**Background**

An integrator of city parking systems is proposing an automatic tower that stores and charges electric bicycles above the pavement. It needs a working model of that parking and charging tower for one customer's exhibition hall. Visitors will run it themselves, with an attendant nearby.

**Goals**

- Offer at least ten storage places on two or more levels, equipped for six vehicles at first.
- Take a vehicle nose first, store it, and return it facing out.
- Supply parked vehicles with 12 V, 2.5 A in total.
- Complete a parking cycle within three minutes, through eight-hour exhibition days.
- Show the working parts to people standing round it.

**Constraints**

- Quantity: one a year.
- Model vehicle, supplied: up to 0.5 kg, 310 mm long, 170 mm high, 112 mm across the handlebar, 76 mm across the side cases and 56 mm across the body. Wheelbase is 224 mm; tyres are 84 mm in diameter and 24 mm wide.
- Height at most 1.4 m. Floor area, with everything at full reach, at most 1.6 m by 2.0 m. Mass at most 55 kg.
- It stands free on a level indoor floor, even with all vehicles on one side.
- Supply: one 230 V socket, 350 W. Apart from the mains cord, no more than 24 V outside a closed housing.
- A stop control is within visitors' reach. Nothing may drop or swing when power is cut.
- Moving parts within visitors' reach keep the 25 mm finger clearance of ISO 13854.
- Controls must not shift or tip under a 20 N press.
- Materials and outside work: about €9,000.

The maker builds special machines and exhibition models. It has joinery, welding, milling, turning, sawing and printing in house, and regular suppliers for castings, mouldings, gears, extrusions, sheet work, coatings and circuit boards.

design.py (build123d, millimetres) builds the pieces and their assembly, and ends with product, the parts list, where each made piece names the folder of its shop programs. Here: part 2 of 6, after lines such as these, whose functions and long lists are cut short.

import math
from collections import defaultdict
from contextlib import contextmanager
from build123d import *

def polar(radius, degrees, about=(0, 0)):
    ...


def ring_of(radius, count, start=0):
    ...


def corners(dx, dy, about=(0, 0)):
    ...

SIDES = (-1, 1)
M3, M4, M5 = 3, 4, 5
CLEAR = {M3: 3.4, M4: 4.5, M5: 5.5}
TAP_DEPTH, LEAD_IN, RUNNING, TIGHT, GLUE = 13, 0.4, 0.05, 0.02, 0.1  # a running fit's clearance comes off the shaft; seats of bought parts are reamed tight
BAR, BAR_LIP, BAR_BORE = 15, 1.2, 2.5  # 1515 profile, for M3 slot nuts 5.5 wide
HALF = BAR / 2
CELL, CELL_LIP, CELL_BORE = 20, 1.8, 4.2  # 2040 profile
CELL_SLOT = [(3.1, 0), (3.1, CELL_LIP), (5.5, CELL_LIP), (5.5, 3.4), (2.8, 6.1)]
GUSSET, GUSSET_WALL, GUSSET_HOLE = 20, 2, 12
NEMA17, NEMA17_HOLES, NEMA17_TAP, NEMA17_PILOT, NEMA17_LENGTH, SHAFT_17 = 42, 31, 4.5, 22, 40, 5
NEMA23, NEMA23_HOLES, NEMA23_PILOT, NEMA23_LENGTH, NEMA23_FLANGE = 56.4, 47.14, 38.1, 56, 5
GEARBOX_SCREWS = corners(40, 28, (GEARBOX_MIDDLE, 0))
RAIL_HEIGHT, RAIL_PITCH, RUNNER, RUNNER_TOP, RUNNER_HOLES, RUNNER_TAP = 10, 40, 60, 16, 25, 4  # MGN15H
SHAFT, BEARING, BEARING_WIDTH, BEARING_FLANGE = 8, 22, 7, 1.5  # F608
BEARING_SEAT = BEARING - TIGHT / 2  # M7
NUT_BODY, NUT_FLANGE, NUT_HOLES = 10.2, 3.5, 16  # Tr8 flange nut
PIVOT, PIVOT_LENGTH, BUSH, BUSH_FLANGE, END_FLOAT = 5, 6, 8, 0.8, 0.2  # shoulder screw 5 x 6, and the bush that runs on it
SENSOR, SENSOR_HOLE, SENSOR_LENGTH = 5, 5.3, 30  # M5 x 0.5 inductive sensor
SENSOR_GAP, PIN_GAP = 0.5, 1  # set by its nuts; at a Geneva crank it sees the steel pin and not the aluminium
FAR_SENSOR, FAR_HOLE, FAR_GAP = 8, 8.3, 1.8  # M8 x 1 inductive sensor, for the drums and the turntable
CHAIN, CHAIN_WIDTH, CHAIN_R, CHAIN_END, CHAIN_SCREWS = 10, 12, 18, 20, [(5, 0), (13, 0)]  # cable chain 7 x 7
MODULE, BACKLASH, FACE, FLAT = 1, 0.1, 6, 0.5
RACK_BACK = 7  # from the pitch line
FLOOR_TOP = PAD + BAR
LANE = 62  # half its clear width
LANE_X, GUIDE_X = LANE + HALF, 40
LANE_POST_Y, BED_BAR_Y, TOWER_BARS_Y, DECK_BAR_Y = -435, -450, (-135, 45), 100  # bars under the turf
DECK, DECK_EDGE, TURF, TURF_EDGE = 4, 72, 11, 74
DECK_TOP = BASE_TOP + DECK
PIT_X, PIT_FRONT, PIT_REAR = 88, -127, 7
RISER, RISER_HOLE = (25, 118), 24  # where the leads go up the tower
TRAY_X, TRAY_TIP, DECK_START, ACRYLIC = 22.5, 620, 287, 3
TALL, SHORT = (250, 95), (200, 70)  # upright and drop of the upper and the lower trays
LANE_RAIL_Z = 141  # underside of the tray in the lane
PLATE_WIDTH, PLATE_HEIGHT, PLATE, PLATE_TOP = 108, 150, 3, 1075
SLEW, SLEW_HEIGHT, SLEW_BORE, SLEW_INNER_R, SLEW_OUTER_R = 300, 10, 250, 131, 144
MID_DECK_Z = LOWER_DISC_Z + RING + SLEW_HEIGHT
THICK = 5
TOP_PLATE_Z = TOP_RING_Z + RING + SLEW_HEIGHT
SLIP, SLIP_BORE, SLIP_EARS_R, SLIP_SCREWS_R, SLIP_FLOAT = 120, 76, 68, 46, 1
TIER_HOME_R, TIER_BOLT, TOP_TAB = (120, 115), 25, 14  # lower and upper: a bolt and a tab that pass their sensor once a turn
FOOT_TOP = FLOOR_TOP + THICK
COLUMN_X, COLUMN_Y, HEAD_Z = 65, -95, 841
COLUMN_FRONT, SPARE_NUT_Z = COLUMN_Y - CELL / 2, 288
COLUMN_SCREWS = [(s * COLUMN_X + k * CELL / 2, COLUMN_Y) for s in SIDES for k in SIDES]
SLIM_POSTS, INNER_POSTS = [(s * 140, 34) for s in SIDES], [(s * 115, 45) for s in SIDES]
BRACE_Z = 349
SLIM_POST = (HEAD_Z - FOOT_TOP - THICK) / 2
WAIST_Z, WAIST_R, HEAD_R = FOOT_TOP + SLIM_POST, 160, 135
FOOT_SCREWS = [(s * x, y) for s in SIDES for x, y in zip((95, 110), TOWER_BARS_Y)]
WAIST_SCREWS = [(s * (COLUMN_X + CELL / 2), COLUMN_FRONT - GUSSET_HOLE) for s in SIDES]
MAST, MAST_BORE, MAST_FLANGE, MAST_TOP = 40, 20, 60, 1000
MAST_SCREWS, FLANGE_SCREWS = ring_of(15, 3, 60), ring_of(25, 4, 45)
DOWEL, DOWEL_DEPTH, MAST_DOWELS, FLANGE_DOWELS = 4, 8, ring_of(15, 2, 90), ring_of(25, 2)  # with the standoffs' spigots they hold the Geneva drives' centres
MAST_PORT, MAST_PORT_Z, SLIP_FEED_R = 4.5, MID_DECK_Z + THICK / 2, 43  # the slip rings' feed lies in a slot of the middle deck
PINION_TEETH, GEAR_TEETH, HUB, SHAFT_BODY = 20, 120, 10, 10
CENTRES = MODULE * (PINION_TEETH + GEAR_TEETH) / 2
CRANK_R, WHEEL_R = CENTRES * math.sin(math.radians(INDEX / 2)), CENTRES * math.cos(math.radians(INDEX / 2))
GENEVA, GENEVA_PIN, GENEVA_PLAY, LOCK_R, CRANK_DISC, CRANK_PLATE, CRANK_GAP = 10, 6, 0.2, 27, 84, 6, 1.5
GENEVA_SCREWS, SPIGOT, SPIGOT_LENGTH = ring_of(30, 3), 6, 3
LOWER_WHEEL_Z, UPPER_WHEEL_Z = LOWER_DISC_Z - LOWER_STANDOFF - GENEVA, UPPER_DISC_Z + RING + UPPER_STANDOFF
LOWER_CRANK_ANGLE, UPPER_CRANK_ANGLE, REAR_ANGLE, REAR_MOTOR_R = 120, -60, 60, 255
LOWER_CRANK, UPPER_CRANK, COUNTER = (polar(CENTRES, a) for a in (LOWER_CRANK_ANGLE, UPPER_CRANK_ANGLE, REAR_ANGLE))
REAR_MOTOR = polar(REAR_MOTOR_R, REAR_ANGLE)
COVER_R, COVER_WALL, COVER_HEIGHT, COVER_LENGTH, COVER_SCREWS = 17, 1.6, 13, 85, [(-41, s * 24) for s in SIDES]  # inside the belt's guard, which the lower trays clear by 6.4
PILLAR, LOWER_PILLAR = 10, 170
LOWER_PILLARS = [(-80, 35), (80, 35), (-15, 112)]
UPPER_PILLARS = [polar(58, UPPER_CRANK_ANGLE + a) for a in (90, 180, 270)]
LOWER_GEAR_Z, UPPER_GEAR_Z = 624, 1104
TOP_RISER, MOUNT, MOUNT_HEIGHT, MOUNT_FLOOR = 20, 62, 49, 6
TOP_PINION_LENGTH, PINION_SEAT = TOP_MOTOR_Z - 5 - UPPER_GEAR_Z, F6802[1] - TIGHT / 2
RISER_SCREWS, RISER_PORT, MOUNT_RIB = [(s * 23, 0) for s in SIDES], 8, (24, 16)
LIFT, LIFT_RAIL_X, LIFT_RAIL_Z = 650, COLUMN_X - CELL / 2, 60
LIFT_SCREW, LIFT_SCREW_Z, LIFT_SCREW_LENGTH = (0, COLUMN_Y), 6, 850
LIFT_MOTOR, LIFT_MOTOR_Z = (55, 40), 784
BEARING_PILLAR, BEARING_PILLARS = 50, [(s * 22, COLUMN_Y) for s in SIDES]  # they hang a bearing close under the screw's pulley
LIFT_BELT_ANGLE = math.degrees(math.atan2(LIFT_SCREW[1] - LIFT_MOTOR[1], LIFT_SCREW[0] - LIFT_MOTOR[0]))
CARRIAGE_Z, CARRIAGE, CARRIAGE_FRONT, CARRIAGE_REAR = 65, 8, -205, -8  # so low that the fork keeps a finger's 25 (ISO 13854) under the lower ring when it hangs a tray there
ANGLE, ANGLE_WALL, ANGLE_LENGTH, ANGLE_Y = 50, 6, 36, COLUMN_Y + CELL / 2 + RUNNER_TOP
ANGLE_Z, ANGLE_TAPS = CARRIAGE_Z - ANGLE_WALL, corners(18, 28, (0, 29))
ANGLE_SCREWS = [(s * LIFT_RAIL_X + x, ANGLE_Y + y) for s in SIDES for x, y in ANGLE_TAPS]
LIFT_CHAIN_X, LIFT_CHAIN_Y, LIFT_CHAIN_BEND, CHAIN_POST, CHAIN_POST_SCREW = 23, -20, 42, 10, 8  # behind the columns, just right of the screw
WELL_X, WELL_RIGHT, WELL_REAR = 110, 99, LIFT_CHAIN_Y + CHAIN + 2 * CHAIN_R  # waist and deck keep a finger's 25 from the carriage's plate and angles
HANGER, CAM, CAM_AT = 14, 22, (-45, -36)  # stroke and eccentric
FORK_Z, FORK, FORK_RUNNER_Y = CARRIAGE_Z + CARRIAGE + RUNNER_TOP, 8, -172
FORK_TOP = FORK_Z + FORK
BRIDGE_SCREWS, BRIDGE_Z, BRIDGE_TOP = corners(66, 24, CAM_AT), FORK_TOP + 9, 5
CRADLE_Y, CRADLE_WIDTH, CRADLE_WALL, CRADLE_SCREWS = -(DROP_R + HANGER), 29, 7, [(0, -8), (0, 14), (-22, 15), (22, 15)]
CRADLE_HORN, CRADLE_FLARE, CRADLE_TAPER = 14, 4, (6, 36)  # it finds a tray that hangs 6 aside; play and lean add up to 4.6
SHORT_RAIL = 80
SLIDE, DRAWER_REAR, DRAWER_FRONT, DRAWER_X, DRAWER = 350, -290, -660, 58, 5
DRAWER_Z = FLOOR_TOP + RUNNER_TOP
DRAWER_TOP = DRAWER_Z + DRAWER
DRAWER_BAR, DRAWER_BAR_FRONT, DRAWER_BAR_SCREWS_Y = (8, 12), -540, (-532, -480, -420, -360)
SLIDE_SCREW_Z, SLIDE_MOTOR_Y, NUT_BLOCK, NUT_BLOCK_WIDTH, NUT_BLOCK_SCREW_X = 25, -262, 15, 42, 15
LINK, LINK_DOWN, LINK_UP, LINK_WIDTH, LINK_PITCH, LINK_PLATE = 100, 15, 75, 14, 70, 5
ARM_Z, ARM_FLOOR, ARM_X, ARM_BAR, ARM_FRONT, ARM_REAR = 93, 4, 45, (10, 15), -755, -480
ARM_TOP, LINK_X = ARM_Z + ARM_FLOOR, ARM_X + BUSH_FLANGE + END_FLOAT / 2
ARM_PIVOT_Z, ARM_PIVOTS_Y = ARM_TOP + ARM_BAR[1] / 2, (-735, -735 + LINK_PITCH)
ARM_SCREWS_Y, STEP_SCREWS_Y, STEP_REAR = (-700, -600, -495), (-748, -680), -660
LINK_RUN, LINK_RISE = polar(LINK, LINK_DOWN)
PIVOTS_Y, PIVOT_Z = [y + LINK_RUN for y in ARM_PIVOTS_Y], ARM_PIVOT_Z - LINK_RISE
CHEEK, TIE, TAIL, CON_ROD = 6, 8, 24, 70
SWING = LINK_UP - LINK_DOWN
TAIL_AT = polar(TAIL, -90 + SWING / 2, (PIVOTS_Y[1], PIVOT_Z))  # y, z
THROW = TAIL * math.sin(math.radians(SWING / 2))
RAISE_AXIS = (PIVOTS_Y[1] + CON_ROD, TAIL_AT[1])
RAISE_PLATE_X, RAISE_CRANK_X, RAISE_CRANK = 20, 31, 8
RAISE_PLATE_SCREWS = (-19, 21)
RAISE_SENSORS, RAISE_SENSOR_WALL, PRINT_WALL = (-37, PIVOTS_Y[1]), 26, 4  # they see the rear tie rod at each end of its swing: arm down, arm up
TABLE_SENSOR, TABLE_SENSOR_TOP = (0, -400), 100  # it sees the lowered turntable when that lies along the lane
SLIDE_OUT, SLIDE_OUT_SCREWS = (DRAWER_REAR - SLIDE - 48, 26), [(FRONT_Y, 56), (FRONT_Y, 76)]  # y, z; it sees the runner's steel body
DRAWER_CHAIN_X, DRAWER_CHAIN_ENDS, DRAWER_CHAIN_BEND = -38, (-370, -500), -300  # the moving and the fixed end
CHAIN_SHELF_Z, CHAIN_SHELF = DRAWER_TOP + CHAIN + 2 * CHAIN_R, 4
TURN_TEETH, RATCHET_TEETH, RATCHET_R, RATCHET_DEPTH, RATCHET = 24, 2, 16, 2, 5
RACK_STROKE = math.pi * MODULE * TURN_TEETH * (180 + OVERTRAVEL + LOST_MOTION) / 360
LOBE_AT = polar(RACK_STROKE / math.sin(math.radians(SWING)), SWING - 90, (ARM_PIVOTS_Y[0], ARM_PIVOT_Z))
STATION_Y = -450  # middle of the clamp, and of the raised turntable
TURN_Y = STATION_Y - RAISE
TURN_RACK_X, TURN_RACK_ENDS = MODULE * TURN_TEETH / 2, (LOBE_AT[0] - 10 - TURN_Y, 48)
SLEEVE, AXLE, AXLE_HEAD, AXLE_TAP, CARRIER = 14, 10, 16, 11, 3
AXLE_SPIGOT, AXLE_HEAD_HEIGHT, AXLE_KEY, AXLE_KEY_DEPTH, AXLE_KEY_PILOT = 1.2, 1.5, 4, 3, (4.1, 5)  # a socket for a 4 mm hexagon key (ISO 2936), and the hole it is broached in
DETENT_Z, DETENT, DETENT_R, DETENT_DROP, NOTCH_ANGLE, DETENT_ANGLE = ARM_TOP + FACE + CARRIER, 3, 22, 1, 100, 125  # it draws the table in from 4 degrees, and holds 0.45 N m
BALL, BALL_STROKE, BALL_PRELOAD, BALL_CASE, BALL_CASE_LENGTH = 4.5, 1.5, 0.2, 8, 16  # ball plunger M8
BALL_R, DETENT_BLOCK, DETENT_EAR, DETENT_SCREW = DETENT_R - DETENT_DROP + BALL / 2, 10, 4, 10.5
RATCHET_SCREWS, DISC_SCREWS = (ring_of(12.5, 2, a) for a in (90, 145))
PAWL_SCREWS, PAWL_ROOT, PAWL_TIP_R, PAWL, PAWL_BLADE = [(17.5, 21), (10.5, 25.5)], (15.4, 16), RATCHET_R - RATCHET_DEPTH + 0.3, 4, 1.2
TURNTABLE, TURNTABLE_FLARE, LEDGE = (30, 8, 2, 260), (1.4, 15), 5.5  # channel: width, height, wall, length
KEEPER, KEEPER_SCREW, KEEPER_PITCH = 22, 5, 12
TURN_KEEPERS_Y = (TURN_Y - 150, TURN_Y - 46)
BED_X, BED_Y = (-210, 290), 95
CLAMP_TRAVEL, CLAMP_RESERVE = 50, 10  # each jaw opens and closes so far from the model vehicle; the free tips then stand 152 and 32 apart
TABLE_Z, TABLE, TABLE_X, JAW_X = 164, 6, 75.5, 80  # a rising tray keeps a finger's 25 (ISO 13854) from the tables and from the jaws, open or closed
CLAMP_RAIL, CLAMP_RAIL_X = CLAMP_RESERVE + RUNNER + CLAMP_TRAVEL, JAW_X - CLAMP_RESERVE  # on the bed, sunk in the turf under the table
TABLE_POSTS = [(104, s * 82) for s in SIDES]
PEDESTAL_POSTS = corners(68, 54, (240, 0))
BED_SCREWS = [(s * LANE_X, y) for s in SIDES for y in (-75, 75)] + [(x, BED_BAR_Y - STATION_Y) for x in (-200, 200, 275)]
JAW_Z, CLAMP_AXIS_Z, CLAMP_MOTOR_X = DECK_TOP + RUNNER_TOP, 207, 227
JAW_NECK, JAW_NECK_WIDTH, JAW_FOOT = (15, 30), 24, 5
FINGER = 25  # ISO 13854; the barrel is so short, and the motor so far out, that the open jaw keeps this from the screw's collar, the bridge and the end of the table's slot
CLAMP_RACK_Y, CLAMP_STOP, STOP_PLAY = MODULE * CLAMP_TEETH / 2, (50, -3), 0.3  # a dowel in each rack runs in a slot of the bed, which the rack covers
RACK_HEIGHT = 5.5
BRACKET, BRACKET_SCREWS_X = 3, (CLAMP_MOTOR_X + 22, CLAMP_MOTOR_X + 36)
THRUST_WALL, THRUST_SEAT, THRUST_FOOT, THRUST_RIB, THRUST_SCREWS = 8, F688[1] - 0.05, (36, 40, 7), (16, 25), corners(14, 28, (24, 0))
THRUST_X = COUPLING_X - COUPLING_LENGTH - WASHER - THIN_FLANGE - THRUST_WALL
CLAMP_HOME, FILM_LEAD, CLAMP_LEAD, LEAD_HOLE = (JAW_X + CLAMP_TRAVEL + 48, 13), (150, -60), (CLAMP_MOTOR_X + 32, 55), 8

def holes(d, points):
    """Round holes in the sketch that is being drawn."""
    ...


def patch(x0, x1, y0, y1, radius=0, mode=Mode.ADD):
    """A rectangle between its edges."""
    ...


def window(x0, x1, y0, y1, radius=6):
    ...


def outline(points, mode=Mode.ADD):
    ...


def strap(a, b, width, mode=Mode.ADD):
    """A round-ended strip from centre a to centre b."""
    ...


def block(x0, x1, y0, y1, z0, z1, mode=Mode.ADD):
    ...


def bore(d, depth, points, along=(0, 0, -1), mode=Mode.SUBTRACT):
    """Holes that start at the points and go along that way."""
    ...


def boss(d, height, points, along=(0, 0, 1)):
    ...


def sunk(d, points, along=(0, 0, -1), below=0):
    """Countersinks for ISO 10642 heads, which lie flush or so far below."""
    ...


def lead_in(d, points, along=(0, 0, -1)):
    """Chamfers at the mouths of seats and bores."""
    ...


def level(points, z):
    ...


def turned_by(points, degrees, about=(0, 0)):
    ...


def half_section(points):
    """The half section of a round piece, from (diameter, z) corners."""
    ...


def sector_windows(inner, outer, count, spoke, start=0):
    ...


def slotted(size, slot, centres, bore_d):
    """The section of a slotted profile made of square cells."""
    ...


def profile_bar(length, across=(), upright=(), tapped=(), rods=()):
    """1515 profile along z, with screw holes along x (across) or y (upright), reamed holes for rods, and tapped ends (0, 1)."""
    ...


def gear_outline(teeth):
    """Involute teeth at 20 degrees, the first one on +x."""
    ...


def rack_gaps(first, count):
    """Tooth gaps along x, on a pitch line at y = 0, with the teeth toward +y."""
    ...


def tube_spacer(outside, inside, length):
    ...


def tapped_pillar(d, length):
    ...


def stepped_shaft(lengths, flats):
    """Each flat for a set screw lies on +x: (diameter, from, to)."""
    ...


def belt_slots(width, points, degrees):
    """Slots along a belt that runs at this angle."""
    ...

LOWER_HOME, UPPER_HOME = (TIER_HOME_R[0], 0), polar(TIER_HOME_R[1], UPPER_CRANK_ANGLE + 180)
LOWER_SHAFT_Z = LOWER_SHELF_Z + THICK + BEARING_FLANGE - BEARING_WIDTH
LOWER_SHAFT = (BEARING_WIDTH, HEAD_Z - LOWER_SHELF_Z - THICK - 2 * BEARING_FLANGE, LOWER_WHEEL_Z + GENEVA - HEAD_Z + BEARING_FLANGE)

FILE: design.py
UPPER_SHAFT = (MAST_TOP + THICK + BEARING_FLANGE - UPPER_WHEEL_Z, TOP_PLATE_Z - MAST_TOP - THICK - 2 * BEARING_FLANGE, BEARING_WIDTH)
LOWER_HUB_Z, UPPER_HUB_Z = LOWER_GEAR_Z - HUB - LOWER_SHAFT_Z, UPPER_GEAR_Z + FACE - UPPER_WHEEL_Z
LOWER_FLATS = [(SHAFT_BODY, LOWER_HUB_Z, LOWER_HUB_Z + HUB), (SHAFT, sum(LOWER_SHAFT) - GENEVA, sum(LOWER_SHAFT))]
UPPER_FLATS = [(SHAFT_BODY, UPPER_HUB_Z, UPPER_HUB_Z + HUB), (SHAFT, 0, GENEVA)]


def make_lower_shaft():
    return stepped_shaft(LOWER_SHAFT, LOWER_FLATS)


def make_upper_shaft():
    return stepped_shaft(UPPER_SHAFT, UPPER_FLATS)


def make_belt_cover():
    """It guards the lower tier's belt outside the drum; inside the drums the drives run open. The origin is on the motor's axis, and x points outward."""
    with BuildPart() as cover:
        with BuildSketch():
            Circle(COVER_R + COVER_WALL)
            patch(-COVER_LENGTH, 0, -COVER_R - COVER_WALL, COVER_R + COVER_WALL)
        extrude(amount=COVER_HEIGHT + COVER_WALL)
        with BuildSketch():
            strap(*COVER_SCREWS, 9)
        extrude(amount=4)
        with BuildSketch():
            Circle(COVER_R)
            patch(-COVER_LENGTH, 0, -COVER_R, COVER_R)
        extrude(amount=COVER_HEIGHT, mode=Mode.SUBTRACT)
        bore(CLEAR[M3], 4, level(COVER_SCREWS, 4))
    return cover.part


# ================================================================ Column

LIFT_HOME, LIFT_LIMIT, LIMIT_SCREW = (0, -66), (30, -74), 45  # each of the lift's sensors sees the head of a screw in the carriage plate
HOME_BOLT_Z = CARRIAGE_Z + 6 - TIER_BOLT
LIFT_HOME_Z, LIFT_LIMIT_Z = HOME_BOLT_Z - 0.7 * M4 - SENSOR_GAP, CARRIAGE_Z + LIMIT_SCREW + M4 + LIFT + SENSOR_GAP
LOWER_SENSOR, UPPER_SENSOR = (polar(CENTRES + CRANK_R, a) for a in (LOWER_CRANK_ANGLE, UPPER_CRANK_ANGLE))
LIFT_PILLARS = turned_by(corners(NEMA23_HOLES, NEMA23_HOLES), LIFT_BELT_ANGLE, LIFT_MOTOR)
REAR_MOTOR_SCREWS = turned_by(corners(NEMA23_HOLES, NEMA23_HOLES), REAR_ANGLE, REAR_MOTOR)
COLUMN_VOID = [(s * x, t * y) for s, t, k in ((1, 1, 1), (-1, 1, -1), (-1, -1, 1), (1, -1, -1)) for x, y in [(6.1, 2.8), (2.7, 6.2), (2.7, 8.2)][::k]]


def column_section():
    with BuildSketch() as section:
        add(slotted(CELL, CELL_SLOT, [s * CELL / 2 for s in SIDES], CELL_BORE))
        outline(COLUMN_VOID, Mode.SUBTRACT)
    return section.sketch


def make_column():
    length = HEAD_Z - FOOT_TOP
    with BuildPart() as column:
        extrude(column_section(), length)
        bore(M5, TAP_DEPTH + 2, [(s * CELL / 2, 0, 0) for s in SIDES], (0, 0, 1))
        bore(M5, TAP_DEPTH + 2, [(s * CELL / 2, 0, length) for s in SIDES])
    return column.part


def make_slim_post():
    return profile_bar(SLIM_POST, across=[BRACE_Z - FOOT_TOP], tapped=[0, 1])


def make_post_brace():
    return profile_bar(2 * SLIM_POSTS[1][0] - BAR, tapped=[0, 1])


def make_foot_plate():
    front, rear = TOWER_BARS_Y[0] - HALF, TOWER_BARS_Y[1] + HALF
    with BuildPart() as plate:
        with BuildSketch() as plan:
            outline([(-108, front), (108, front), (152, 10), (152, rear), (-152, rear), (-152, 10)])
            fillet(plan.vertices(), 6)
            window(-112, 112, -52, 28, 12)
            for s in SIDES:
                window(s * 30, s * 85, -112, -128, 5)
            holes(BEARING_SEAT, [LIFT_SCREW])
            holes(CLEAR[M5], COLUMN_SCREWS)
            holes(CLEAR[M3], SLIM_POSTS + FOOT_SCREWS)
            holes(SENSOR_HOLE, [LIFT_HOME])
        extrude(amount=THICK)
        lead_in(BEARING_SEAT, [(*LIFT_SCREW, 0)], (0, 0, 1))
    return plate.part


def make_waist_plate():
    """It closes the lower drum from below; its arms reach round the lift's well to the columns' fronts, and its tongue carries that tier's motor."""
    end, front = WAIST_SCREWS[1][0] - HALF, COLUMN_FRONT - 0.5
    well = [(end, -WAIST_R), (end, front), (PIT_X, front), (WELL_X, ANGLE_Y), (WELL_X, WELL_REAR)]
    with BuildPart() as plate:
        with BuildSketch() as plan:
            Circle(WAIST_R)
            with Locations(Location(polar(REAR_MOTOR_R - 40, REAR_ANGLE), REAR_ANGLE)):
                RectangleRounded(150, 70, 8)
            outline(well + [(-x, y) for x, y in reversed(well)], Mode.SUBTRACT)
            fillet([v for v in plan.vertices() if abs(v.X) < WELL_X + 1 and v.Y < WELL_REAR + 1], 3)
            holes(BEARING_SEAT, [COUNTER])
            belt_slots(NEMA23_PILOT + 0.4, [REAR_MOTOR], REAR_ANGLE)
            holes(RISER_HOLE, [RISER])
            holes(50, [(-30, 62)])
            holes(44, [(-72, 102), (90, 85), polar(185, REAR_ANGLE)])
            holes(32, [(-112, 80), polar(140, REAR_ANGLE)])
            belt_slots(CLEAR[M4], REAR_MOTOR_SCREWS, REAR_ANGLE)
            holes(CLEAR[M4], LOWER_PILLARS)
            holes(CLEAR[M3], SLIM_POSTS + INNER_POSTS)
            holes(M3, WAIST_SCREWS + turned_by(COVER_SCREWS, REAR_ANGLE, REAR_MOTOR))
            holes(CLEAR[M3], [(LIFT_CHAIN_X + s * CHAIN_POST_SCREW, WELL_REAR + CHAIN_POST / 2) for s in SIDES])
        extrude(amount=THICK)
        lead_in(BEARING_SEAT, [(*COUNTER, THICK)])
    return plate.part


def make_lower_shelf():
    with BuildPart() as shelf:
        with BuildSketch():
            for a, b in zip(LOWER_PILLARS, [LOWER_CRANK, COUNTER, LOWER_CRANK]):
                strap(a, b, 24)
            strap(LOWER_PILLARS[2], COUNTER, 24)
            strap(LOWER_CRANK, COUNTER, 38)
            holes(BEARING_SEAT, [LOWER_CRANK, COUNTER])
            holes(CLEAR[M4], LOWER_PILLARS)
        extrude(amount=THICK)
        lead_in(BEARING_SEAT, level([LOWER_CRANK, COUNTER], THICK))
    return shelf.part


def make_head_plate():
    with BuildPart() as plate:
        with BuildSketch():
            Circle(HEAD_R)
            holes(BEARING_SEAT, [LIFT_SCREW, LOWER_CRANK])
            holes(MAST_BORE, [(0, 0)])
            holes(64, [(-90, -12), (82, -42)])
            holes(44, [(12, 102), (-5, -48)])
            holes(34, [LIFT_MOTOR, (62, 94), (-80, 62)])
            holes(CLEAR[M5], COLUMN_SCREWS)
            holes(CLEAR[M4], MAST_SCREWS + BEARING_PILLARS)
            belt_slots(CLEAR[M4], LIFT_PILLARS, LIFT_BELT_ANGLE)
            holes(CLEAR[M3], INNER_POSTS)
            holes(SENSOR_HOLE, [LOWER_SENSOR])
            holes(FAR_HOLE, [LOWER_HOME])
            holes(DOWEL + TIGHT, MAST_DOWELS)
        extrude(amount=THICK)
        lead_in(BEARING_SEAT, [(*LIFT_SCREW, THICK)])
        lead_in(BEARING_SEAT, [(*LOWER_CRANK, 0)], (0, 0, 1))
    return plate.part


def make_bearing_plate():
    """Its bearing takes the lift belt's pull, 9 from the belt; its arm holds the sensor of the lift's top end."""
    with BuildPart() as plate:
        with BuildSketch():
            with Locations(LIFT_SCREW):
                Circle(BEARING / 2 + 5)
            strap(*BEARING_PILLARS, PILLAR + 4)
            strap(LIFT_SCREW, LIFT_LIMIT, SENSOR + 7)
            holes(BEARING_SEAT, [LIFT_SCREW])
            holes(CLEAR[M4], BEARING_PILLARS)
            holes(SENSOR_HOLE, [LIFT_LIMIT])
        extrude(amount=THICK)
        lead_in(BEARING_SEAT, [(*LIFT_SCREW, THICK)])
    return plate.part


def make_bearing_pillar():
    return tapped_pillar(PILLAR, BEARING_PILLAR)


MAST_LENGTH, MAST_SHOULDER = MAST_TOP - HEAD_Z - THICK, MID_DECK_Z - HEAD_Z - THICK
MAST_SECTION = [(MAST_BORE, 0), (MAST - 1, 0), (MAST, 0.5), (MAST, MAST_SHOULDER - 5), (MAST_FLANGE, MAST_SHOULDER - 5), (MAST_FLANGE, MAST_SHOULDER), (MAST, MAST_SHOULDER),
                (MAST, MAST_LENGTH - 0.5), (MAST - 1, MAST_LENGTH), (MAST_BORE, MAST_LENGTH)]


def make_mast():
    with BuildPart() as mast:
        revolve(half_section(MAST_SECTION), Axis.Z)
        bore(M4, TAP_DEPTH, level(MAST_SCREWS, 0), (0, 0, 1))
        bore(M4, TAP_DEPTH, level(MAST_SCREWS, MAST_LENGTH))
        bore(M4, 5, level(FLANGE_SCREWS, MAST_SHOULDER))
        bore(DOWEL - TIGHT, DOWEL_DEPTH, level(MAST_DOWELS, 0), (0, 0, 1))
        bore(DOWEL - TIGHT, DOWEL_DEPTH, level(MAST_DOWELS, MAST_LENGTH) + level(FLANGE_DOWELS, MAST_SHOULDER))
        bore(MAST_PORT, MAST / 2, [(0, -MAST / 2, MAST_PORT_Z - HEAD_Z - THICK)], (0, 1, 0))
    return mast.part


def make_mid_deck():
    with BuildPart() as deck:
        with BuildSketch():
            Circle(SLEW_INNER_R + 6.5)
            add(sector_windows(SLIP_EARS_R + 5, SLEW_INNER_R - 8, 4, 26), mode=Mode.SUBTRACT)
            Circle(MAST / 2 + 0.15, mode=Mode.SUBTRACT)
            strap((0, 0), (0, -SLIP_FEED_R - 4), 6, Mode.SUBTRACT)
            holes(M4, ring_of(SLEW_INNER_R, 8) + ring_of(SLIP_EARS_R, 4))
            holes(CLEAR[M4], FLANGE_SCREWS)
            holes(DOWEL + TIGHT, FLANGE_DOWELS)
        extrude(amount=THICK)
    return deck.part


def make_upper_shelf():
    with BuildPart() as shelf:
        with BuildSketch():
            Circle(28)
            for p in UPPER_PILLARS:
                strap((0, 0), p, 20)
            strap((0, 0), UPPER_CRANK, 38)
            strap(UPPER_CRANK, UPPER_SENSOR, 16)
            holes(BEARING_SEAT, [UPPER_CRANK])
            holes(MAST_BORE, [(0, 0)])
            holes(CLEAR[M4], MAST_SCREWS + UPPER_PILLARS)
            holes(SENSOR_HOLE, [UPPER_SENSOR])
            holes(DOWEL + TIGHT, MAST_DOWELS)
        extrude(amount=THICK)
        lead_in(BEARING_SEAT, [(*UPPER_CRANK, THICK)])
    return shelf.part


def make_top_plate():
    with BuildPart() as plate:
        with BuildSketch():
            Circle(SLEW / 2 + 2)
            add(sector_windows(46, SLEW_INNER_R - 9, 4, 36, UPPER_CRANK_ANGLE), mode=Mode.SUBTRACT)
            holes(BEARING_SEAT, [UPPER_CRANK])
            holes(PINION_SEAT, [(0, 0)])
            holes(M4, ring_of(SLEW_INNER_R, 4))
            holes(CLEAR[M4], UPPER_PILLARS + RISER_SCREWS)
            holes(FAR_HOLE, [UPPER_HOME])
        extrude(amount=THICK)
        lead_in(BEARING_SEAT, [(*UPPER_CRANK, 0)], (0, 0, 1))
        lead_in(PINION_SEAT, [(0, 0, 0)], (0, 0, 1))
    return plate.part


def make_lower_pillar():
    return tapped_pillar(PILLAR, LOWER_PILLAR)


def make_upper_pillar():
    return tapped_pillar(PILLAR, TOP_PLATE_Z - MAST_TOP - THICK)


def make_motor_pillar():
    return tapped_pillar(PILLAR, HEAD_Z - LIFT_MOTOR_Z)


def make_top_riser():
    with BuildPart() as riser:
        with BuildSketch():
            RectangleRounded(MOUNT - 4, MOUNT - 4, 7)
            holes(PINION_SEAT, [(0, 0)])
            holes(M4, corners(NEMA23_HOLES, NEMA23_HOLES) + RISER_SCREWS)
        extrude(amount=TOP_RISER)
        lead_in(PINION_SEAT, [(0, 0, TOP_RISER)])
        bore(RISER_PORT, MOUNT / 2, [(0, 0, TOP_RISER / 2)], (0, -1, 0))  # for the pinion's set screw
    return riser.part


def make_motor_seat():
    """A tier's motor is screwed on it, and its heat goes through it into the riser or the waist plate."""
    with BuildPart() as seat:
        with BuildSketch():
            RectangleRounded(NEMA23, NEMA23, 4)
            holes(NEMA23_PILOT + 0.4, [(0, 0)])
            holes(CLEAR[M4], corners(NEMA23_HOLES, NEMA23_HOLES))
            for s in SIDES:
                window(s * (MOUNT_RIB[0] - 0.5), s * MOUNT, -MOUNT_RIB[1] / 2 - 0.5, MOUNT_RIB[1] / 2 + 0.5, 0.5)
        extrude(amount=MOUNT_FLOOR)
    return seat.part


def make_motor_mount():
    """The green sleeve round the upper tier's motor. It bears no load; the motor holds it down by two ribs."""
    with BuildPart() as mount:
        with BuildSketch():
            RectangleRounded(MOUNT, MOUNT, 7)
            RectangleRounded(NEMA23 + 0.6, NEMA23 + 0.6, 4, mode=Mode.SUBTRACT)
        extrude(amount=MOUNT_HEIGHT)
        for s in SIDES:
            block(s * MOUNT_RIB[0], s * (MOUNT / 2 - 1), -MOUNT_RIB[1] / 2, MOUNT_RIB[1] / 2, 0, MOUNT_FLOOR)
    return mount.part


# ================================================================ Lift carriage

ANGLE_SECTION = [(0, 0), (ANGLE, 0), (ANGLE, ANGLE_WALL), (ANGLE_WALL, ANGLE_WALL), (ANGLE_WALL, ANGLE), (0, ANGLE)]
RUNNER_SCREWS = corners(RUNNER_HOLES, RUNNER_HOLES)
ANGLE_BOLTS = [(x, LIFT_RAIL_Z + RUNNER / 2 + z - ANGLE_Z) for x, z in RUNNER_SCREWS]  # x, z
HANGER_HOME = (CAM_AT[0], CARRIAGE_REAR - 6)


def rail_holes(length):
    count = int((length - 15) // RAIL_PITCH) + 1
    return [(length - (count - 1) * RAIL_PITCH) / 2 + k * RAIL_PITCH for k in range(count)]


def make_carriage_angle():
    """Stock angle along x, one on each runner; its outer corner is the origin, and the carriage plate lies on the leg that points to +y."""
    with BuildPart() as angle:
        with BuildSketch(Plane.YZ):
            outline(ANGLE_SECTION)
        extrude(amount=ANGLE_LENGTH / 2, both=True)
        bore(CLEAR[M3], ANGLE_WALL, [(x, 0, z) for x, z in ANGLE_BOLTS], (0, 1, 0))
        bore(M4, ANGLE_WALL, level(ANGLE_TAPS, ANGLE_WALL))
    return angle.part


def make_chain_post():
    with BuildPart() as post:
        block(0, CHAIN_END, -CHAIN_POST_SCREW - 5, CHAIN_POST_SCREW + 5, 0, CHAIN_POST)
        bore(M3, CHAIN_POST, level(CHAIN_SCREWS, CHAIN_POST))
        bore(M3, TAP_DEPTH, [(0, s * CHAIN_POST_SCREW, CHAIN_POST / 2) for s in SIDES], (1, 0, 0))
    return post.part


def make_carriage_plate():
    """Its arm passes between the angles' upright legs, and its wings lie behind them."""
    arm, wing, front = LIFT_RAIL_X - ANGLE_LENGTH / 2 - 1, LIFT_RAIL_X + ANGLE_LENGTH / 2, ANGLE_Y + ANGLE_WALL + 3
    with BuildPart() as plate:
        with BuildSketch():
            patch(-arm, arm, CARRIAGE_FRONT, LIFT_CHAIN_Y, 5)
            patch(-wing, wing, front, LIFT_CHAIN_Y, 5)
            patch(-84, 10, front, CARRIAGE_REAR, 5)
            holes(NUT_BODY + 0.3, [LIFT_SCREW])
            holes(CLEAR[M4], ANGLE_SCREWS)
            holes(CLEAR[M3], [(LIFT_CHAIN_X + s * CHAIN_POST_SCREW, LIFT_CHAIN_Y - CHAIN_POST / 2) for s in SIDES])
            holes(M3, turned_by(ring_of(NUT_HOLES / 2, 4), 0, LIFT_SCREW) + BRIDGE_SCREWS + [(0, CARRIAGE_FRONT + d) for d in rail_holes(SHORT_RAIL)])
            holes(M4, [LIFT_HOME, LIFT_LIMIT])
            holes(SENSOR_HOLE, [HANGER_HOME])
        extrude(amount=CARRIAGE)
    return plate.part


def make_fork_plate():
    """Its tail passes the lift's screw and embraces the cam. Its neck is as narrow as the cradle, so it is cut from 7075."""
    x, y = CAM_AT[0], CAM_AT[1] - HANGER / 2
    with BuildPart() as plate:
        with BuildSketch():
            patch(-14, 14, CRADLE_Y - HALF - CRADLE_WALL, FORK_RUNNER_Y, 3)
            patch(-30, 30, CRADLE_Y + HALF + 2, FORK_RUNNER_Y + 30, 4)
            patch(-35, -18, FORK_RUNNER_Y, y, 4)
            patch(x - 26, -18, y - 17, y + 17, 6)
            strap((x - HANGER / 2 - 0.5, y), (x + HANGER / 2 + 0.5, y), CAM + 0.2, Mode.SUBTRACT)
            holes(CLEAR[M3], [(a, FORK_RUNNER_Y + b) for a, b in RUNNER_SCREWS])
            holes(CLEAR[M4], [(a, CRADLE_Y + b) for a, b in CRADLE_SCREWS])
        extrude(amount=FORK)
    return plate.part


def make_cradle():
    """The tray's middle rung lies in its saddle against the outer horn, and the drop bars lean on its shoulders. Its head tapers, to centre the tray as it rises between the rails."""
    seat, foot, side = LANE_RAIL_Z + SHORT[1] - FORK_TOP, LANE_RAIL_Z - FORK_TOP, HALF + CRADLE_WALL
    top, inner, (taper, taper_length) = seat + CRADLE_HORN, HALF + 0.4, CRADLE_TAPER
    with BuildPart() as cradle:
        with BuildSketch(Plane.YZ):
            outline([(-side, 0), (side + 6, 0), (side + 6, foot + 24), (side, foot + 34), (side, top), (inner + CRADLE_FLARE, top), (inner, seat + 5), (inner, seat), (-HALF, seat), (-HALF, seat + 5),
                     (-HALF - CRADLE_FLARE, top), (-side, top)])
        extrude(amount=CRADLE_WIDTH / 2, both=True)
        with BuildSketch(Plane.XZ):
            for s in SIDES:
                outline([(s * CRADLE_WIDTH / 2, top - taper_length), (s * CRADLE_WIDTH / 2, top), (s * (CRADLE_WIDTH / 2 - taper), top)])
        extrude(amount=side, both=True, mode=Mode.SUBTRACT)
        with BuildSketch(Plane.YZ):
            outline([(HALF, 0), (side + 6, 0), (side + 6, foot + 24), (HALF + CRADLE_FLARE + 1, foot + 24), (HALF, foot + 10)])
        extrude(amount=TRAY_X + HALF, both=True)
        bore(M4 + 1, TAP_DEPTH, level(CRADLE_SCREWS, 0), (0, 0, 1))
    return cradle.part


CAM_HEIGHT = FORK + 8


def make_hanger_cam():
    with BuildPart() as cam:
        boss(CAM, CAM_HEIGHT, [(0, -HANGER / 2, 0)])
        bore(SHAFT_17, CAM_HEIGHT, [(0, 0, CAM_HEIGHT)])
        bore(M3, CAM / 2 + HANGER / 2, [(0, -CAM / 2 - HANGER / 2, CAM_HEIGHT - 3.5)], (0, 1, 0))
    return cam.part


def make_cam_bridge():
    """It leads the motor's heat through its spacers into the carriage."""
    feet = [(x - CAM_AT[0], y - CAM_AT[1]) for x, y in BRIDGE_SCREWS]
    with BuildPart() as bridge:
        with BuildSketch():
            RectangleRounded(76, NEMA17, 4)
            holes(NEMA17_PILOT + 0.3, [(0, 0)])
            holes(CLEAR[M3], corners(NEMA17_HOLES, NEMA17_HOLES) + feet)
        extrude(amount=BRIDGE_TOP)
    return bridge.part


def make_bridge_spacer():
    return tube_spacer(8, CLEAR[M3], BRIDGE_Z - CARRIAGE_Z - CARRIAGE)


# ================================================================ Slide, linkage and turner

CHEEK_X = LINK_X + LINK_PLATE + BUSH_FLANGE + END_FLOAT / 2
CHEEK_SCREWS_Y = (PIVOTS_Y[0] - 7, PIVOTS_Y[1] + 19)
NUT_BLOCK_SCREWS = [(s * NUT_BLOCK_SCREW_X, DRAWER_REAR - NUT_BLOCK / 2) for s in SIDES]
DRAWER_RUNNER_SCREWS = [(s * GUIDE_X + x, DRAWER_REAR - RUNNER / 2 + y) for s in SIDES for x, y in RUNNER_SCREWS]
DRAWER_UPRIGHT_SCREWS = [(s * (CHEEK_X + CHEEK / 2), y) for s in SIDES for y in CHEEK_SCREWS_Y] + [(RAISE_PLATE_X + CHEEK / 2, RAISE_AXIS[0] + d) for d in RAISE_PLATE_SCREWS]
DRAWER_BAR_X = GUIDE_X + RUNNER_HOLES / 2
DRAWER_BAR_SCREWS = [(s * DRAWER_BAR_X, y) for s in SIDES for y in DRAWER_BAR_SCREWS_Y]
SLIDE_HOME = (-27, DRAWER_Z + DRAWER / 2)  # x, z
SENSOR_FORK_SCREWS, SENSOR_POST_SCREWS = [(0, s * 9) for s in SIDES], [(s * 5.5, 26) for s in SIDES]
SHELF_SCREWS = turned_by(CHAIN_SCREWS, 90, (DRAWER_CHAIN_X, DRAWER_CHAIN_ENDS[1])) + [(GUSSET_HOLE - LANE, LANE_POST_Y)]

def make_drawer_plate():
    with BuildPart() as plate:
        with BuildSketch():
            patch(-DRAWER_X - 1, DRAWER_X + 1, DRAWER_FRONT, DRAWER_REAR, 4)
            window(-28, 40, RAISE_AXIS[0] + 38, TABLE_SENSOR[1], 3)  # the motor dips into it
            window(-28, 35, DRAWER_FRONT + 20, RAISE_AXIS[0] - 45, 10)
            window(-40, 8, RAISE_AXIS[0] - 28, RAISE_AXIS[0] + 22, 10)
            holes(CLEAR[M3], NUT_BLOCK_SCREWS + DRAWER_RUNNER_SCREWS + DRAWER_UPRIGHT_SCREWS + DRAWER_BAR_SCREWS)
            holes(M3, turned_by(SENSOR_FORK_SCREWS, 0, RAISE_SENSORS) + turned_by(SENSOR_POST_SCREWS, 0, TABLE_SENSOR) + turned_by(CHAIN_SCREWS, 90, (DRAWER_CHAIN_X, DRAWER_CHAIN_ENDS[0])))
        extrude(amount=DRAWER)
    return plate.part


def make_drawer_bar():
    """It stiffens the drawer's overhang, from the runner to the cheek."""
    width, height = DRAWER_BAR
    with BuildPart() as bar:
        block(-width / 2, width / 2, DRAWER_BAR_FRONT, DRAWER_REAR, 0, height)
        bore(CLEAR[M3], height, [(0, y, height) for x, y in DRAWER_RUNNER_SCREWS if x == DRAWER_BAR_X])
        bore(M3, height, [(0, y, height) for y in DRAWER_BAR_SCREWS_Y])
    return bar.part


def make_nut_block():
    """The origin is on the screw's axis, in the face that takes the nut."""
    top = DRAWER_Z - SLIDE_SCREW_Z
    with BuildPart() as piece:
        block(-NUT_BLOCK_WIDTH / 2, NUT_BLOCK_WIDTH / 2, -NUT_BLOCK, 0, top - NUT_BLOCK, top)
        bore(NUT_BODY + 0.3, NUT_BLOCK, [(0, 0, 0)], (0, -1, 0))
        bore(M3, NUT_BLOCK, [(s * NUT_HOLES / 2, 0, 0) for s in SIDES], (0, -1, 0))
        bore(M3, NUT_BLOCK, [(x, y - DRAWER_REAR, top) for x, y in NUT_BLOCK_SCREWS])
    return piece.part


def make_slide_mount():
    """The origin is on the motor's face. Its wings stand on the guide bars, and lead the motor's heat into them."""
    foot = FLOOR_TOP - SLIDE_SCREW_Z
    with BuildPart() as mount:
        with BuildSketch():
            patch(HALF - GUIDE_X + 0.3, GUIDE_X - HALF - 0.3, -NEMA17 / 2, NEMA17 / 2, 2)
            patch(-GUIDE_X - HALF, GUIDE_X + HALF, foot, NEMA17 / 2, 2)
            holes(NEMA17_PILOT + 0.3, [(0, 0)])
            holes(CLEAR[M3], corners(NEMA17_HOLES, NEMA17_HOLES))
            holes(SENSOR_HOLE, [(SLIDE_HOME[0], SLIDE_HOME[1] - SLIDE_SCREW_Z)])
            holes(M3, [(s * GUIDE_X, foot + GUSSET_HOLE) for s in SIDES])
        extrude(amount=THICK)
    return mount.part


def make_sensor_fork():
    height, length = TAIL_AT[1] - DRAWER_TOP, RAISE_SENSOR_WALL
    with BuildPart() as fork:
        block(-7, 7, -length, length, 0, height + 7)
        block(-7, 7, PRINT_WALL - length, length - PRINT_WALL, PRINT_WALL, height + 7, Mode.SUBTRACT)
        bore(SENSOR_HOLE, 2 * length, [(0, length, height)], (0, -1, 0))
        bore(CLEAR[M3], PRINT_WALL, level(SENSOR_FORK_SCREWS, PRINT_WALL))
    return fork.part


def make_sensor_post():
    top = TABLE_SENSOR_TOP - DRAWER_TOP
    with BuildPart() as post:
        with BuildSketch(Plane.YZ):
            outline([(10, 0), (32, 0), (32, PRINT_WALL), (20, PRINT_WALL), (15, top), (-9, top), (-9, top - PRINT_WALL), (10, top - PRINT_WALL)])
        extrude(amount=10, both=True)
        bore(FAR_HOLE, PRINT_WALL, [(0, 0, top)])
        bore(CLEAR[M3], PRINT_WALL, level(SENSOR_POST_SCREWS, PRINT_WALL))
    return post.part


def make_sensor_tab():
    with BuildPart() as tab:
        with BuildSketch():
            strap(*SLIDE_OUT_SCREWS, 14)
            strap(SLIDE_OUT_SCREWS[0], SLIDE_OUT, 12)
            holes(CLEAR[M3], SLIDE_OUT_SCREWS)
            holes(SENSOR_HOLE, [SLIDE_OUT])
        extrude(amount=PLATE)
    return tab.part


def make_chain_shelf():
    """It butts against the lane's post; the fixed end of the drawer's cable chain hangs under it."""
    with BuildPart() as shelf:
        with BuildSketch():
            patch(-LANE, DRAWER_CHAIN_X, LANE_POST_Y - HALF, LANE_POST_Y + HALF)
            patch(DRAWER_CHAIN_X - 7, DRAWER_CHAIN_X + 7, DRAWER_CHAIN_ENDS[1], LANE_POST_Y + HALF, 3)
            holes(M3, SHELF_SCREWS)
        extrude(amount=CHAIN_SHELF)
    return shelf.part


def make_cheek():
    """Plates of the linkage are drawn in the lane's side view: x along the lane, y up."""
    height = PIVOT_Z - DRAWER_TOP
    with BuildPart() as cheek:
        with BuildSketch() as side:
            outline([(-15, 0), (LINK_PITCH + 27, 0), (LINK_PITCH + 20, height + 8), (-9, height + 8)])
            fillet(side.vertices().group_by(Axis.Y)[-1], 5)
            window(10, LINK_PITCH - 24, 12, 32)
            SlotArc(Edge.make_three_point_arc(*[polar(TAIL, k * SWING / 2 - 90, (LINK_PITCH, height)) for k in (-1, 0, 1)]), 9, mode=Mode.SUBTRACT)  # the tie rod's screw swings in it
            holes(M4, [(x, height) for x in (0, LINK_PITCH)])
        extrude(amount=CHEEK)
        bore(M3, TAP_DEPTH - 2, [(y - PIVOTS_Y[0], 0, CHEEK / 2) for y in CHEEK_SCREWS_Y], (0, 1, 0))
    return cheek.part


def link(tie):
    """From its lower pivot to the arm's, with a lobe for a tie rod."""
    top = (-LINK_RUN, LINK_RISE)
    along = max(0, (tie[0] * top[0] + tie[1] * top[1]) / LINK ** 2)
    with BuildPart() as piece:
        with BuildSketch():
            strap((0, 0), top, LINK_WIDTH)
            strap((along * top[0], along * top[1]), tie, LINK_WIDTH - 1)
            holes(BUSH - TIGHT, [(0, 0), top])
            holes(CLEAR[M4], [tie])
        extrude(amount=LINK_PLATE)
    return piece.part


def make_front_link():
    return link((LOBE_AT[0] - PIVOTS_Y[0], LOBE_AT[1] - PIVOT_Z))


def make_rear_link():
    return link((TAIL_AT[0] - PIVOTS_Y[1], TAIL_AT[1] - PIVOT_Z))


BUSH_LENGTH = PIVOT_LENGTH - END_FLOAT
BUSH_SECTION = [(PIVOT + TIGHT, 0), (11, 0), (11, BUSH_FLANGE), (BUSH + TIGHT, BUSH_FLANGE), (BUSH + TIGHT, BUSH_LENGTH - 0.3), (BUSH - 0.6, BUSH_LENGTH), (PIVOT + TIGHT, BUSH_LENGTH)]


def make_link_bush():
    with BuildPart() as bush:
        revolve(half_section(BUSH_SECTION), Axis.Z)
    return bush.part


def make_tie_rod():
    return tapped_pillar(TIE - RUNNING, 2 * LINK_X)


def make_raise_plate():
    foot = DRAWER_TOP - RAISE_AXIS[1]
    with BuildPart() as plate:
        with BuildSketch() as side:
            patch(-25, 37, foot, 20)
            fillet(side.vertices().group_by(Axis.Y)[-1], 5)
            holes(2 * SHAFT, [(0, 0)])
            holes(CLEAR[M3], GEARBOX_SCREWS)
        extrude(amount=CHEEK)
        bore(M3, TAP_DEPTH - 2, [(d, foot, CHEEK / 2) for d in RAISE_PLATE_SCREWS], (0, 1, 0))
    return plate.part


def make_raise_crank():
    with BuildPart() as crank:
        with BuildSketch():
            Circle(10)
            strap((0, 0), (THROW, 0), 12)
            holes(SHAFT, [(0, 0)])
            holes(M4, [(THROW, 0)])
        extrude(amount=RAISE_CRANK)
        bore(M4, 10, [(0, 10, RAISE_CRANK / 2)], (0, -1, 0))
    return crank.part


def make_con_rod():
    with BuildPart() as rod:
        with BuildSketch():
            strap((0, 0), (CON_ROD, 0), 12)
            Circle(8)
            holes(TIE, [(0, 0)])
            holes(PIVOT, [(CON_ROD, 0)])
        extrude(amount=LINK_PLATE)
    return rod.part


ARM_BAR_X = ARM_X - ARM_BAR[0] / 2
ARM_SCREWS = [(s * ARM_BAR_X, y) for s in SIDES for y in ARM_SCREWS_Y]
STEP_SCREWS = [(s * ARM_BAR_X, y) for s in SIDES for y in STEP_SCREWS_Y]
STEP_POSTS = [(s * 7, -683) for s in SIDES]  # closer together, to clear the rack
NOSE_SCREWS = [(s * 20, ARM_FRONT + ARM_BAR[0] / 2) for s in SIDES]
TURN_KEEPER_X = TURN_RACK_X + RACK_BACK + 0.1
DETENT_SCREWS = turned_by([(DETENT_R + 1 + DETENT_BLOCK / 2, s * DETENT_SCREW) for s in SIDES], DETENT_ANGLE, (0, TURN_Y))


def make_arm_floor():
    with BuildPart() as floor:
        with BuildSketch():
            patch(-ARM_X, ARM_X, ARM_FRONT, ARM_REAR, 2)
            window(TURN_RACK_X + RACK_BACK - 0.5, TURN_RACK_X + RACK_BACK + 8, LOBE_AT[0] - RACK_STROKE - 10, LOBE_AT[0] + 10, 1)  # for the rack's fork
            window(-28, 4, ARM_FRONT + 22, STEP_POSTS[0][1] - 7, 8)
            window(-28, 4, STEP_POSTS[0][1] + 7, TURN_Y - 30, 8)
            holes(CLEAR[M3], ARM_SCREWS + NOSE_SCREWS)
            holes(SPIGOT, [(0, TURN_Y)])
            holes(M3, STEP_POSTS + DETENT_SCREWS + [(TURN_KEEPER_X + KEEPER_SCREW, y + s * KEEPER_PITCH / 2) for y in TURN_KEEPERS_Y for s in SIDES])
        extrude(amount=ARM_FLOOR)
        sunk(M3, level(ARM_SCREWS + NOSE_SCREWS, 0), (0, 0, 1))
        sunk(M4, [(0, TURN_Y, 0)], (0, 0, 1))
    return floor.part


def make_arm_bar():
    width, height = ARM_BAR
    with BuildPart() as bar:
        block(-width / 2, width / 2, ARM_FRONT, ARM_REAR, 0, height)
        bore(M4, width, [(width / 2, y, height / 2) for y in ARM_PIVOTS_Y], (-1, 0, 0))
        bore(M3, height, [(0, y, height) for y in ARM_SCREWS_Y + STEP_SCREWS_Y])
    return bar.part


def make_arm_nose():
    width, height = ARM_BAR
    with BuildPart() as bar:
        block(width - ARM_X, ARM_X - width, -width / 2, width / 2, 0, height)
        bore(M3, height, [(x, 0, height) for x, _ in NOSE_SCREWS])
    return bar.part


def make_entry_step():
    with BuildPart() as step:
        with BuildSketch():
            patch(-ARM_X - 1, ARM_X + 1, ARM_FRONT, STEP_REAR, 5)
            holes(CLEAR[M3], STEP_SCREWS + STEP_POSTS)
        extrude(amount=ACRYLIC)
    return step.part


TURN_GAPS, CLAMP_GAPS = (-2, 17), (-19, 27)  # first gap, count
FORK_SCREWS = [TURN_RACK_ENDS[0] + 10 + s * 4.5 for s in SIDES]


def make_turn_rack():
    with BuildPart() as rack:
        block(*TURN_RACK_ENDS, -RACK_BACK, MODULE, 0, RACK_HEIGHT)
        extrude(rack_gaps(*TURN_GAPS), RACK_HEIGHT, mode=Mode.SUBTRACT)
        bore(M3, RACK_BACK + MODULE, [(x, -RACK_BACK, RACK_HEIGHT / 2) for x in FORK_SCREWS], (0, 1, 0))
    return rack.part


def make_rack_fork():
    """The front tie rod runs up and down in its slot."""
    top = ARM_TOP + RACK_HEIGHT / 2 - LOBE_AT[1]
    low = ARM_PIVOT_Z - RACK_STROKE / math.sin(math.radians(SWING)) - LOBE_AT[1]
    with BuildPart() as fork:
        with BuildSketch():
            patch(-9, 9, low - 10, top + 5, 3)
            strap((0, 1), (0, low - 1), TIE + 0.15, Mode.SUBTRACT)
            holes(CLEAR[M3], [(s * 4.5, top) for s in SIDES])
        extrude(amount=ACRYLIC)
    return fork.part


def make_rack_keeper():
    """It backs a rack along x, which lies on its +y side."""
    screws = [(s * KEEPER_PITCH / 2, -KEEPER_SCREW) for s in SIDES]
    with BuildPart() as keeper:
        block(-KEEPER / 2, KEEPER / 2, -2 * KEEPER_SCREW, 0, 0, RACK_HEIGHT + 2.3)
        block(-KEEPER / 2, KEEPER / 2, 0, 3, RACK_HEIGHT + 0.3, RACK_HEIGHT + 2.3)
        bore(CLEAR[M3], 4, level(screws, 4))
        bore(6.5, RACK_HEIGHT, level(screws, 4), (0, 0, 1))
    return keeper.part


SLEEVE_TOP = FACE + CARRIER + DETENT + RATCHET
TURN_PINION_SECTION = [(AXLE, 0), (MODULE * (TURN_TEETH + 2), 0), (MODULE * (TURN_TEETH + 2), FACE), (SLEEVE + 0.04, FACE), (SLEEVE + 0.04, FACE + CARRIER - 0.3), (SLEEVE - RUNNING, FACE + CARRIER),
                       (SLEEVE - RUNNING, SLEEVE_TOP - 0.3), (SLEEVE - 0.65, SLEEVE_TOP), (AXLE, SLEEVE_TOP)]


def make_turn_pinion():
    with BuildPart() as pinion:
        revolve(half_section(TURN_PINION_SECTION), Axis.Z)
        extrude(gear_outline(TURN_TEETH), SLEEVE_TOP, mode=Mode.INTERSECT)
    return pinion.part


AXLE_NECK = AXLE_SPIGOT + SLEEVE_TOP + END_FLOAT
AXLE_LENGTH = AXLE_NECK + AXLE_HEAD_HEIGHT
AXLE_SECTION = [(0, 0), (SPIGOT - TIGHT - 0.6, 0), (SPIGOT - TIGHT, 0.3), (SPIGOT - TIGHT, AXLE_SPIGOT), (AXLE - RUNNING - 0.6, AXLE_SPIGOT), (AXLE - RUNNING, AXLE_SPIGOT + 0.3),
                (AXLE - RUNNING, AXLE_NECK), (AXLE_HEAD, AXLE_NECK), (AXLE_HEAD, AXLE_LENGTH), (0, AXLE_LENGTH)]


def make_turn_axle():
    """Its spigot enters a reamed hole in the arm's floor, and its shoulder stands on 40 mm2. A key in its head holds it while its screw goes in with threadlocker."""
    with BuildPart() as axle:
        revolve(half_section(AXLE_SECTION), Axis.Z)
        bore(M4, AXLE_TAP, [(0, 0, 0)], (0, 0, 1))
        bore(*AXLE_KEY_PILOT, [(0, 0, AXLE_LENGTH)])
        with BuildSketch(Plane.XY.offset(AXLE_LENGTH)):
            RegularPolygon(AXLE_KEY / 2, 6, major_radius=False)
        extrude(amount=-AXLE_KEY_DEPTH, mode=Mode.SUBTRACT)
    return axle.part


def make_pawl_carrier():
    with BuildPart() as carrier:
        with BuildSketch():
            Circle(RATCHET_R - 2)
            strap(*PAWL_SCREWS, 9)
            outline([(0, 0), *PAWL_SCREWS])
            strap((0, 0), ((PAWL_SCREWS[0][0] + PAWL_SCREWS[1][0]) / 2 - 2, (PAWL_SCREWS[0][1] + PAWL_SCREWS[1][1]) / 2 - 3), 13)
            holes(SLEEVE, [(0, 0)])
            holes(M3, PAWL_SCREWS)
        extrude(amount=CARRIER)
    return carrier.part


def make_ratchet_wheel():
    """One tooth for each half turn, so that a full stroke ends along the lane wherever the table stood. The steep flanks face anticlockwise, and the pawl drives it clockwise."""
    with BuildPart() as wheel:
        with BuildSketch():
            with BuildLine():
                for a in range(0, 360, pitch := 360 // RATCHET_TEETH):
                    root, land = CenterArc((0, 0), RATCHET_R - RATCHET_DEPTH, a, 20), CenterArc((0, 0), RATCHET_R, a + 45, pitch - 45)
                    Line(root @ 1, land @ 0)
                    Line(land @ 1, polar(RATCHET_R - RATCHET_DEPTH, a + pitch))
            make_face()
            holes(SLEEVE, [(0, 0)])
            holes(M3, RATCHET_SCREWS + DISC_SCREWS)
        extrude(amount=RATCHET)
    return wheel.part


def make_detent_disc():
    apex = (BALL_R - BALL / 2 / math.sin(math.radians(NOTCH_ANGLE / 2)), 0)
    with BuildPart() as disc:
        with BuildSketch():
            Circle(DETENT_R)
            for k in range(RATCHET_TEETH):
                outline(turned_by([apex, *(polar(BALL, s * NOTCH_ANGLE / 2, apex) for s in SIDES)], DETENT_ANGLE + 360 * k / RATCHET_TEETH), Mode.SUBTRACT)
            holes(SLEEVE, [(0, 0)])
            holes(CLEAR[M3], DISC_SCREWS)
        extrude(amount=DETENT)
        sunk(M3, level(DISC_SCREWS, 0), (0, 0, 1), below=0.1)
    return disc.part


def make_detent_block():
    """The holes in its ears are wide, so that it can be set with the table along the lane."""
    axis = DETENT_Z + DETENT / 2 - ARM_TOP
    with BuildPart() as piece:
        with BuildSketch():
            patch(-DETENT_SCREW - 4.5, DETENT_SCREW + 4.5, 0, DETENT_EAR)
            patch(-7, 7, 0, axis + 5.5, 2)
            holes(BALL_CASE, [(0, axis)])
        extrude(amount=DETENT_BLOCK)
        bore(4, DETENT_EAR, [(s * DETENT_SCREW, 0, DETENT_BLOCK / 2) for s in SIDES], (0, 1, 0))
    return piece.part


def make_pawl():
    """A springy blade that pushes along its length, drawn about the ratchet's axis with its tip on +x.
    It rides the wheel's rim bent by 1.7, and rests unbent behind a tooth, so that it can't creep."""
    with BuildPart() as pawl:
        with BuildSketch() as plan:
            strap(*PAWL_SCREWS, 9)
            outline([(PAWL_TIP_R, 0.05), (PAWL_TIP_R + PAWL_BLADE, 0.05), *((PAWL_ROOT[0] - s * PAWL_BLADE / 2, PAWL_SCREWS[0][1]) for s in SIDES)])
            fillet(plan.vertices().sort_by_distance(PAWL_ROOT)[:2], 0.6)
            holes(CLEAR[M3], PAWL_SCREWS)
        extrude(amount=PAWL)
        sunk(M3, level(PAWL_SCREWS, PAWL))
    return pawl.part


PAWL_SEAT = DETENT + 0.4


def make_pawl_seat():
    with BuildPart() as seat:
        with BuildSketch():
            strap(*PAWL_SCREWS, 8)
            holes(CLEAR[M3], PAWL_SCREWS)
        extrude(amount=PAWL_SEAT)
    return seat.part


FLARE_EDGE = [(TURNTABLE[0] / 2 - TURNTABLE[2] + x, TURNTABLE[3] / 2 - y) for x, y in ((0, TURNTABLE_FLARE[1]), (TURNTABLE_FLARE[0], 0))]


def make_turntable():
    """Stock channel along y, in which the wheels stand; its ends are flared to take the tyres."""
    width, height, wall, length = TURNTABLE
    with BuildPart() as table:
        block(-width / 2, width / 2, -length / 2, length / 2, 0, height)
        block(wall - width / 2, width / 2 - wall, -length, length, wall, height, Mode.SUBTRACT)
        with BuildSketch(Plane.XY.offset(wall)):
            for s in SIDES:
                outline([(k * x, s * y) for k in SIDES for x, y in FLARE_EDGE[::k]])
        extrude(amount=height, mode=Mode.SUBTRACT)
        bore(AXLE_HEAD + 0.5, wall, [(0, 0, wall)])
        bore(CLEAR[M3], wall, level(RATCHET_SCREWS, wall))
        sunk(M3, level(RATCHET_SCREWS, wall))
    return table.part


def make_wheel_ledge():
    """The tyres' shoulders stand on two of these, as they do on a tray's slot."""
    with BuildPart() as ledge:
        with BuildSketch():
            Rectangle(LEDGE, TURNTABLE[3])
        extrude(amount=ACRYLIC)
    return ledge.part


# ================================================================ Clamp

CLAMP_KEEPER_Y = -(CLAMP_RACK_Y + RACK_BACK + 0.1)
STOP_SLOT, STOP_SLOT_ENDS = DOWEL + 2 * STOP_PLAY, (CLAMP_STOP[0] - CLAMP_RESERVE + STOP_PLAY, CLAMP_STOP[0] + CLAMP_TRAVEL - STOP_PLAY)
both_sides = lambda points: [(s * x, s * y) for s in SIDES for x, y in points]


def make_clamp_bed():
    with BuildPart() as bed:
        with BuildSketch():
            patch(*BED_X, -BED_Y, BED_Y, 4)
            for s in SIDES:
                window(-55, 55, s * 50, s * (BED_Y + 10), 8)
                window(195, 280, s * 38, s * 85)
                window(s * 86, s * 160, s * 14, s * 40)
                strap(*[(s * x, s * (CLAMP_STOP[1] - CLAMP_RACK_Y)) for x in STOP_SLOT_ENDS], STOP_SLOT, Mode.SUBTRACT)
                for k in SIDES:
                    window(s * 116, s * 177, k * 46, k * 85)
            holes(7, [(s * LANE_X, LANE_POST_Y - STATION_Y) for s in SIDES])  # over the frame's screw heads
            holes(CLEAR[M3], BED_SCREWS)
            holes(M4, [(0, 0)] + both_sides(TABLE_POSTS) + PEDESTAL_POSTS)
            holes(M3, both_sides([(s * KEEPER_PITCH / 2 + 15, CLAMP_KEEPER_Y - KEEPER_SCREW) for s in SIDES] + [(CLAMP_RAIL_X + d, 0) for d in rail_holes(CLAMP_RAIL)]))
            holes(SENSOR_HOLE, [CLAMP_HOME])
        extrude(amount=DECK)
        sunk(M3, level(BED_SCREWS, DECK))
    return bed.part


def make_table_post():
    return tube_spacer(PILLAR, CLEAR[M4], TABLE_Z - DECK_TOP)


def make_clamp_table():
    """It covers the jaw's runner and rack; the jaw's neck comes up through its slot."""
    end = JAW_X + JAW_NECK[1] + CLAMP_TRAVEL + FINGER
    with BuildPart() as table:
        with BuildSketch() as plan:
            patch(TABLE_X, 116, -92, 92)
            patch(TABLE_X, end + 10, -34, 34)
            window(0, end + 1, -JAW_NECK_WIDTH / 2 - 1, JAW_NECK_WIDTH / 2 + 1, 0)
            fillet(plan.vertices(), 3)
            holes(CLEAR[M4], TABLE_POSTS)
        extrude(amount=TABLE)
    return table.part


def make_pedestal():
    with BuildPart() as plate:
        with BuildSketch():
            patch(196, 284, -37, 37, 3)
            holes(CLEAR[M4], PEDESTAL_POSTS + [(x, 0) for x in BRACKET_SCREWS_X])
            holes(CLEAR[M3], [(THRUST_X + x, y) for x, y in THRUST_SCREWS])
        extrude(amount=TABLE)
    return plate.part


BRACKET_FOOT, BRACKET_TOP, BRACKET_AXIS = 46, CLAMP_AXIS_Z + NEMA17 / 2 - TABLE_Z - TABLE, CLAMP_AXIS_Z - TABLE_Z - TABLE
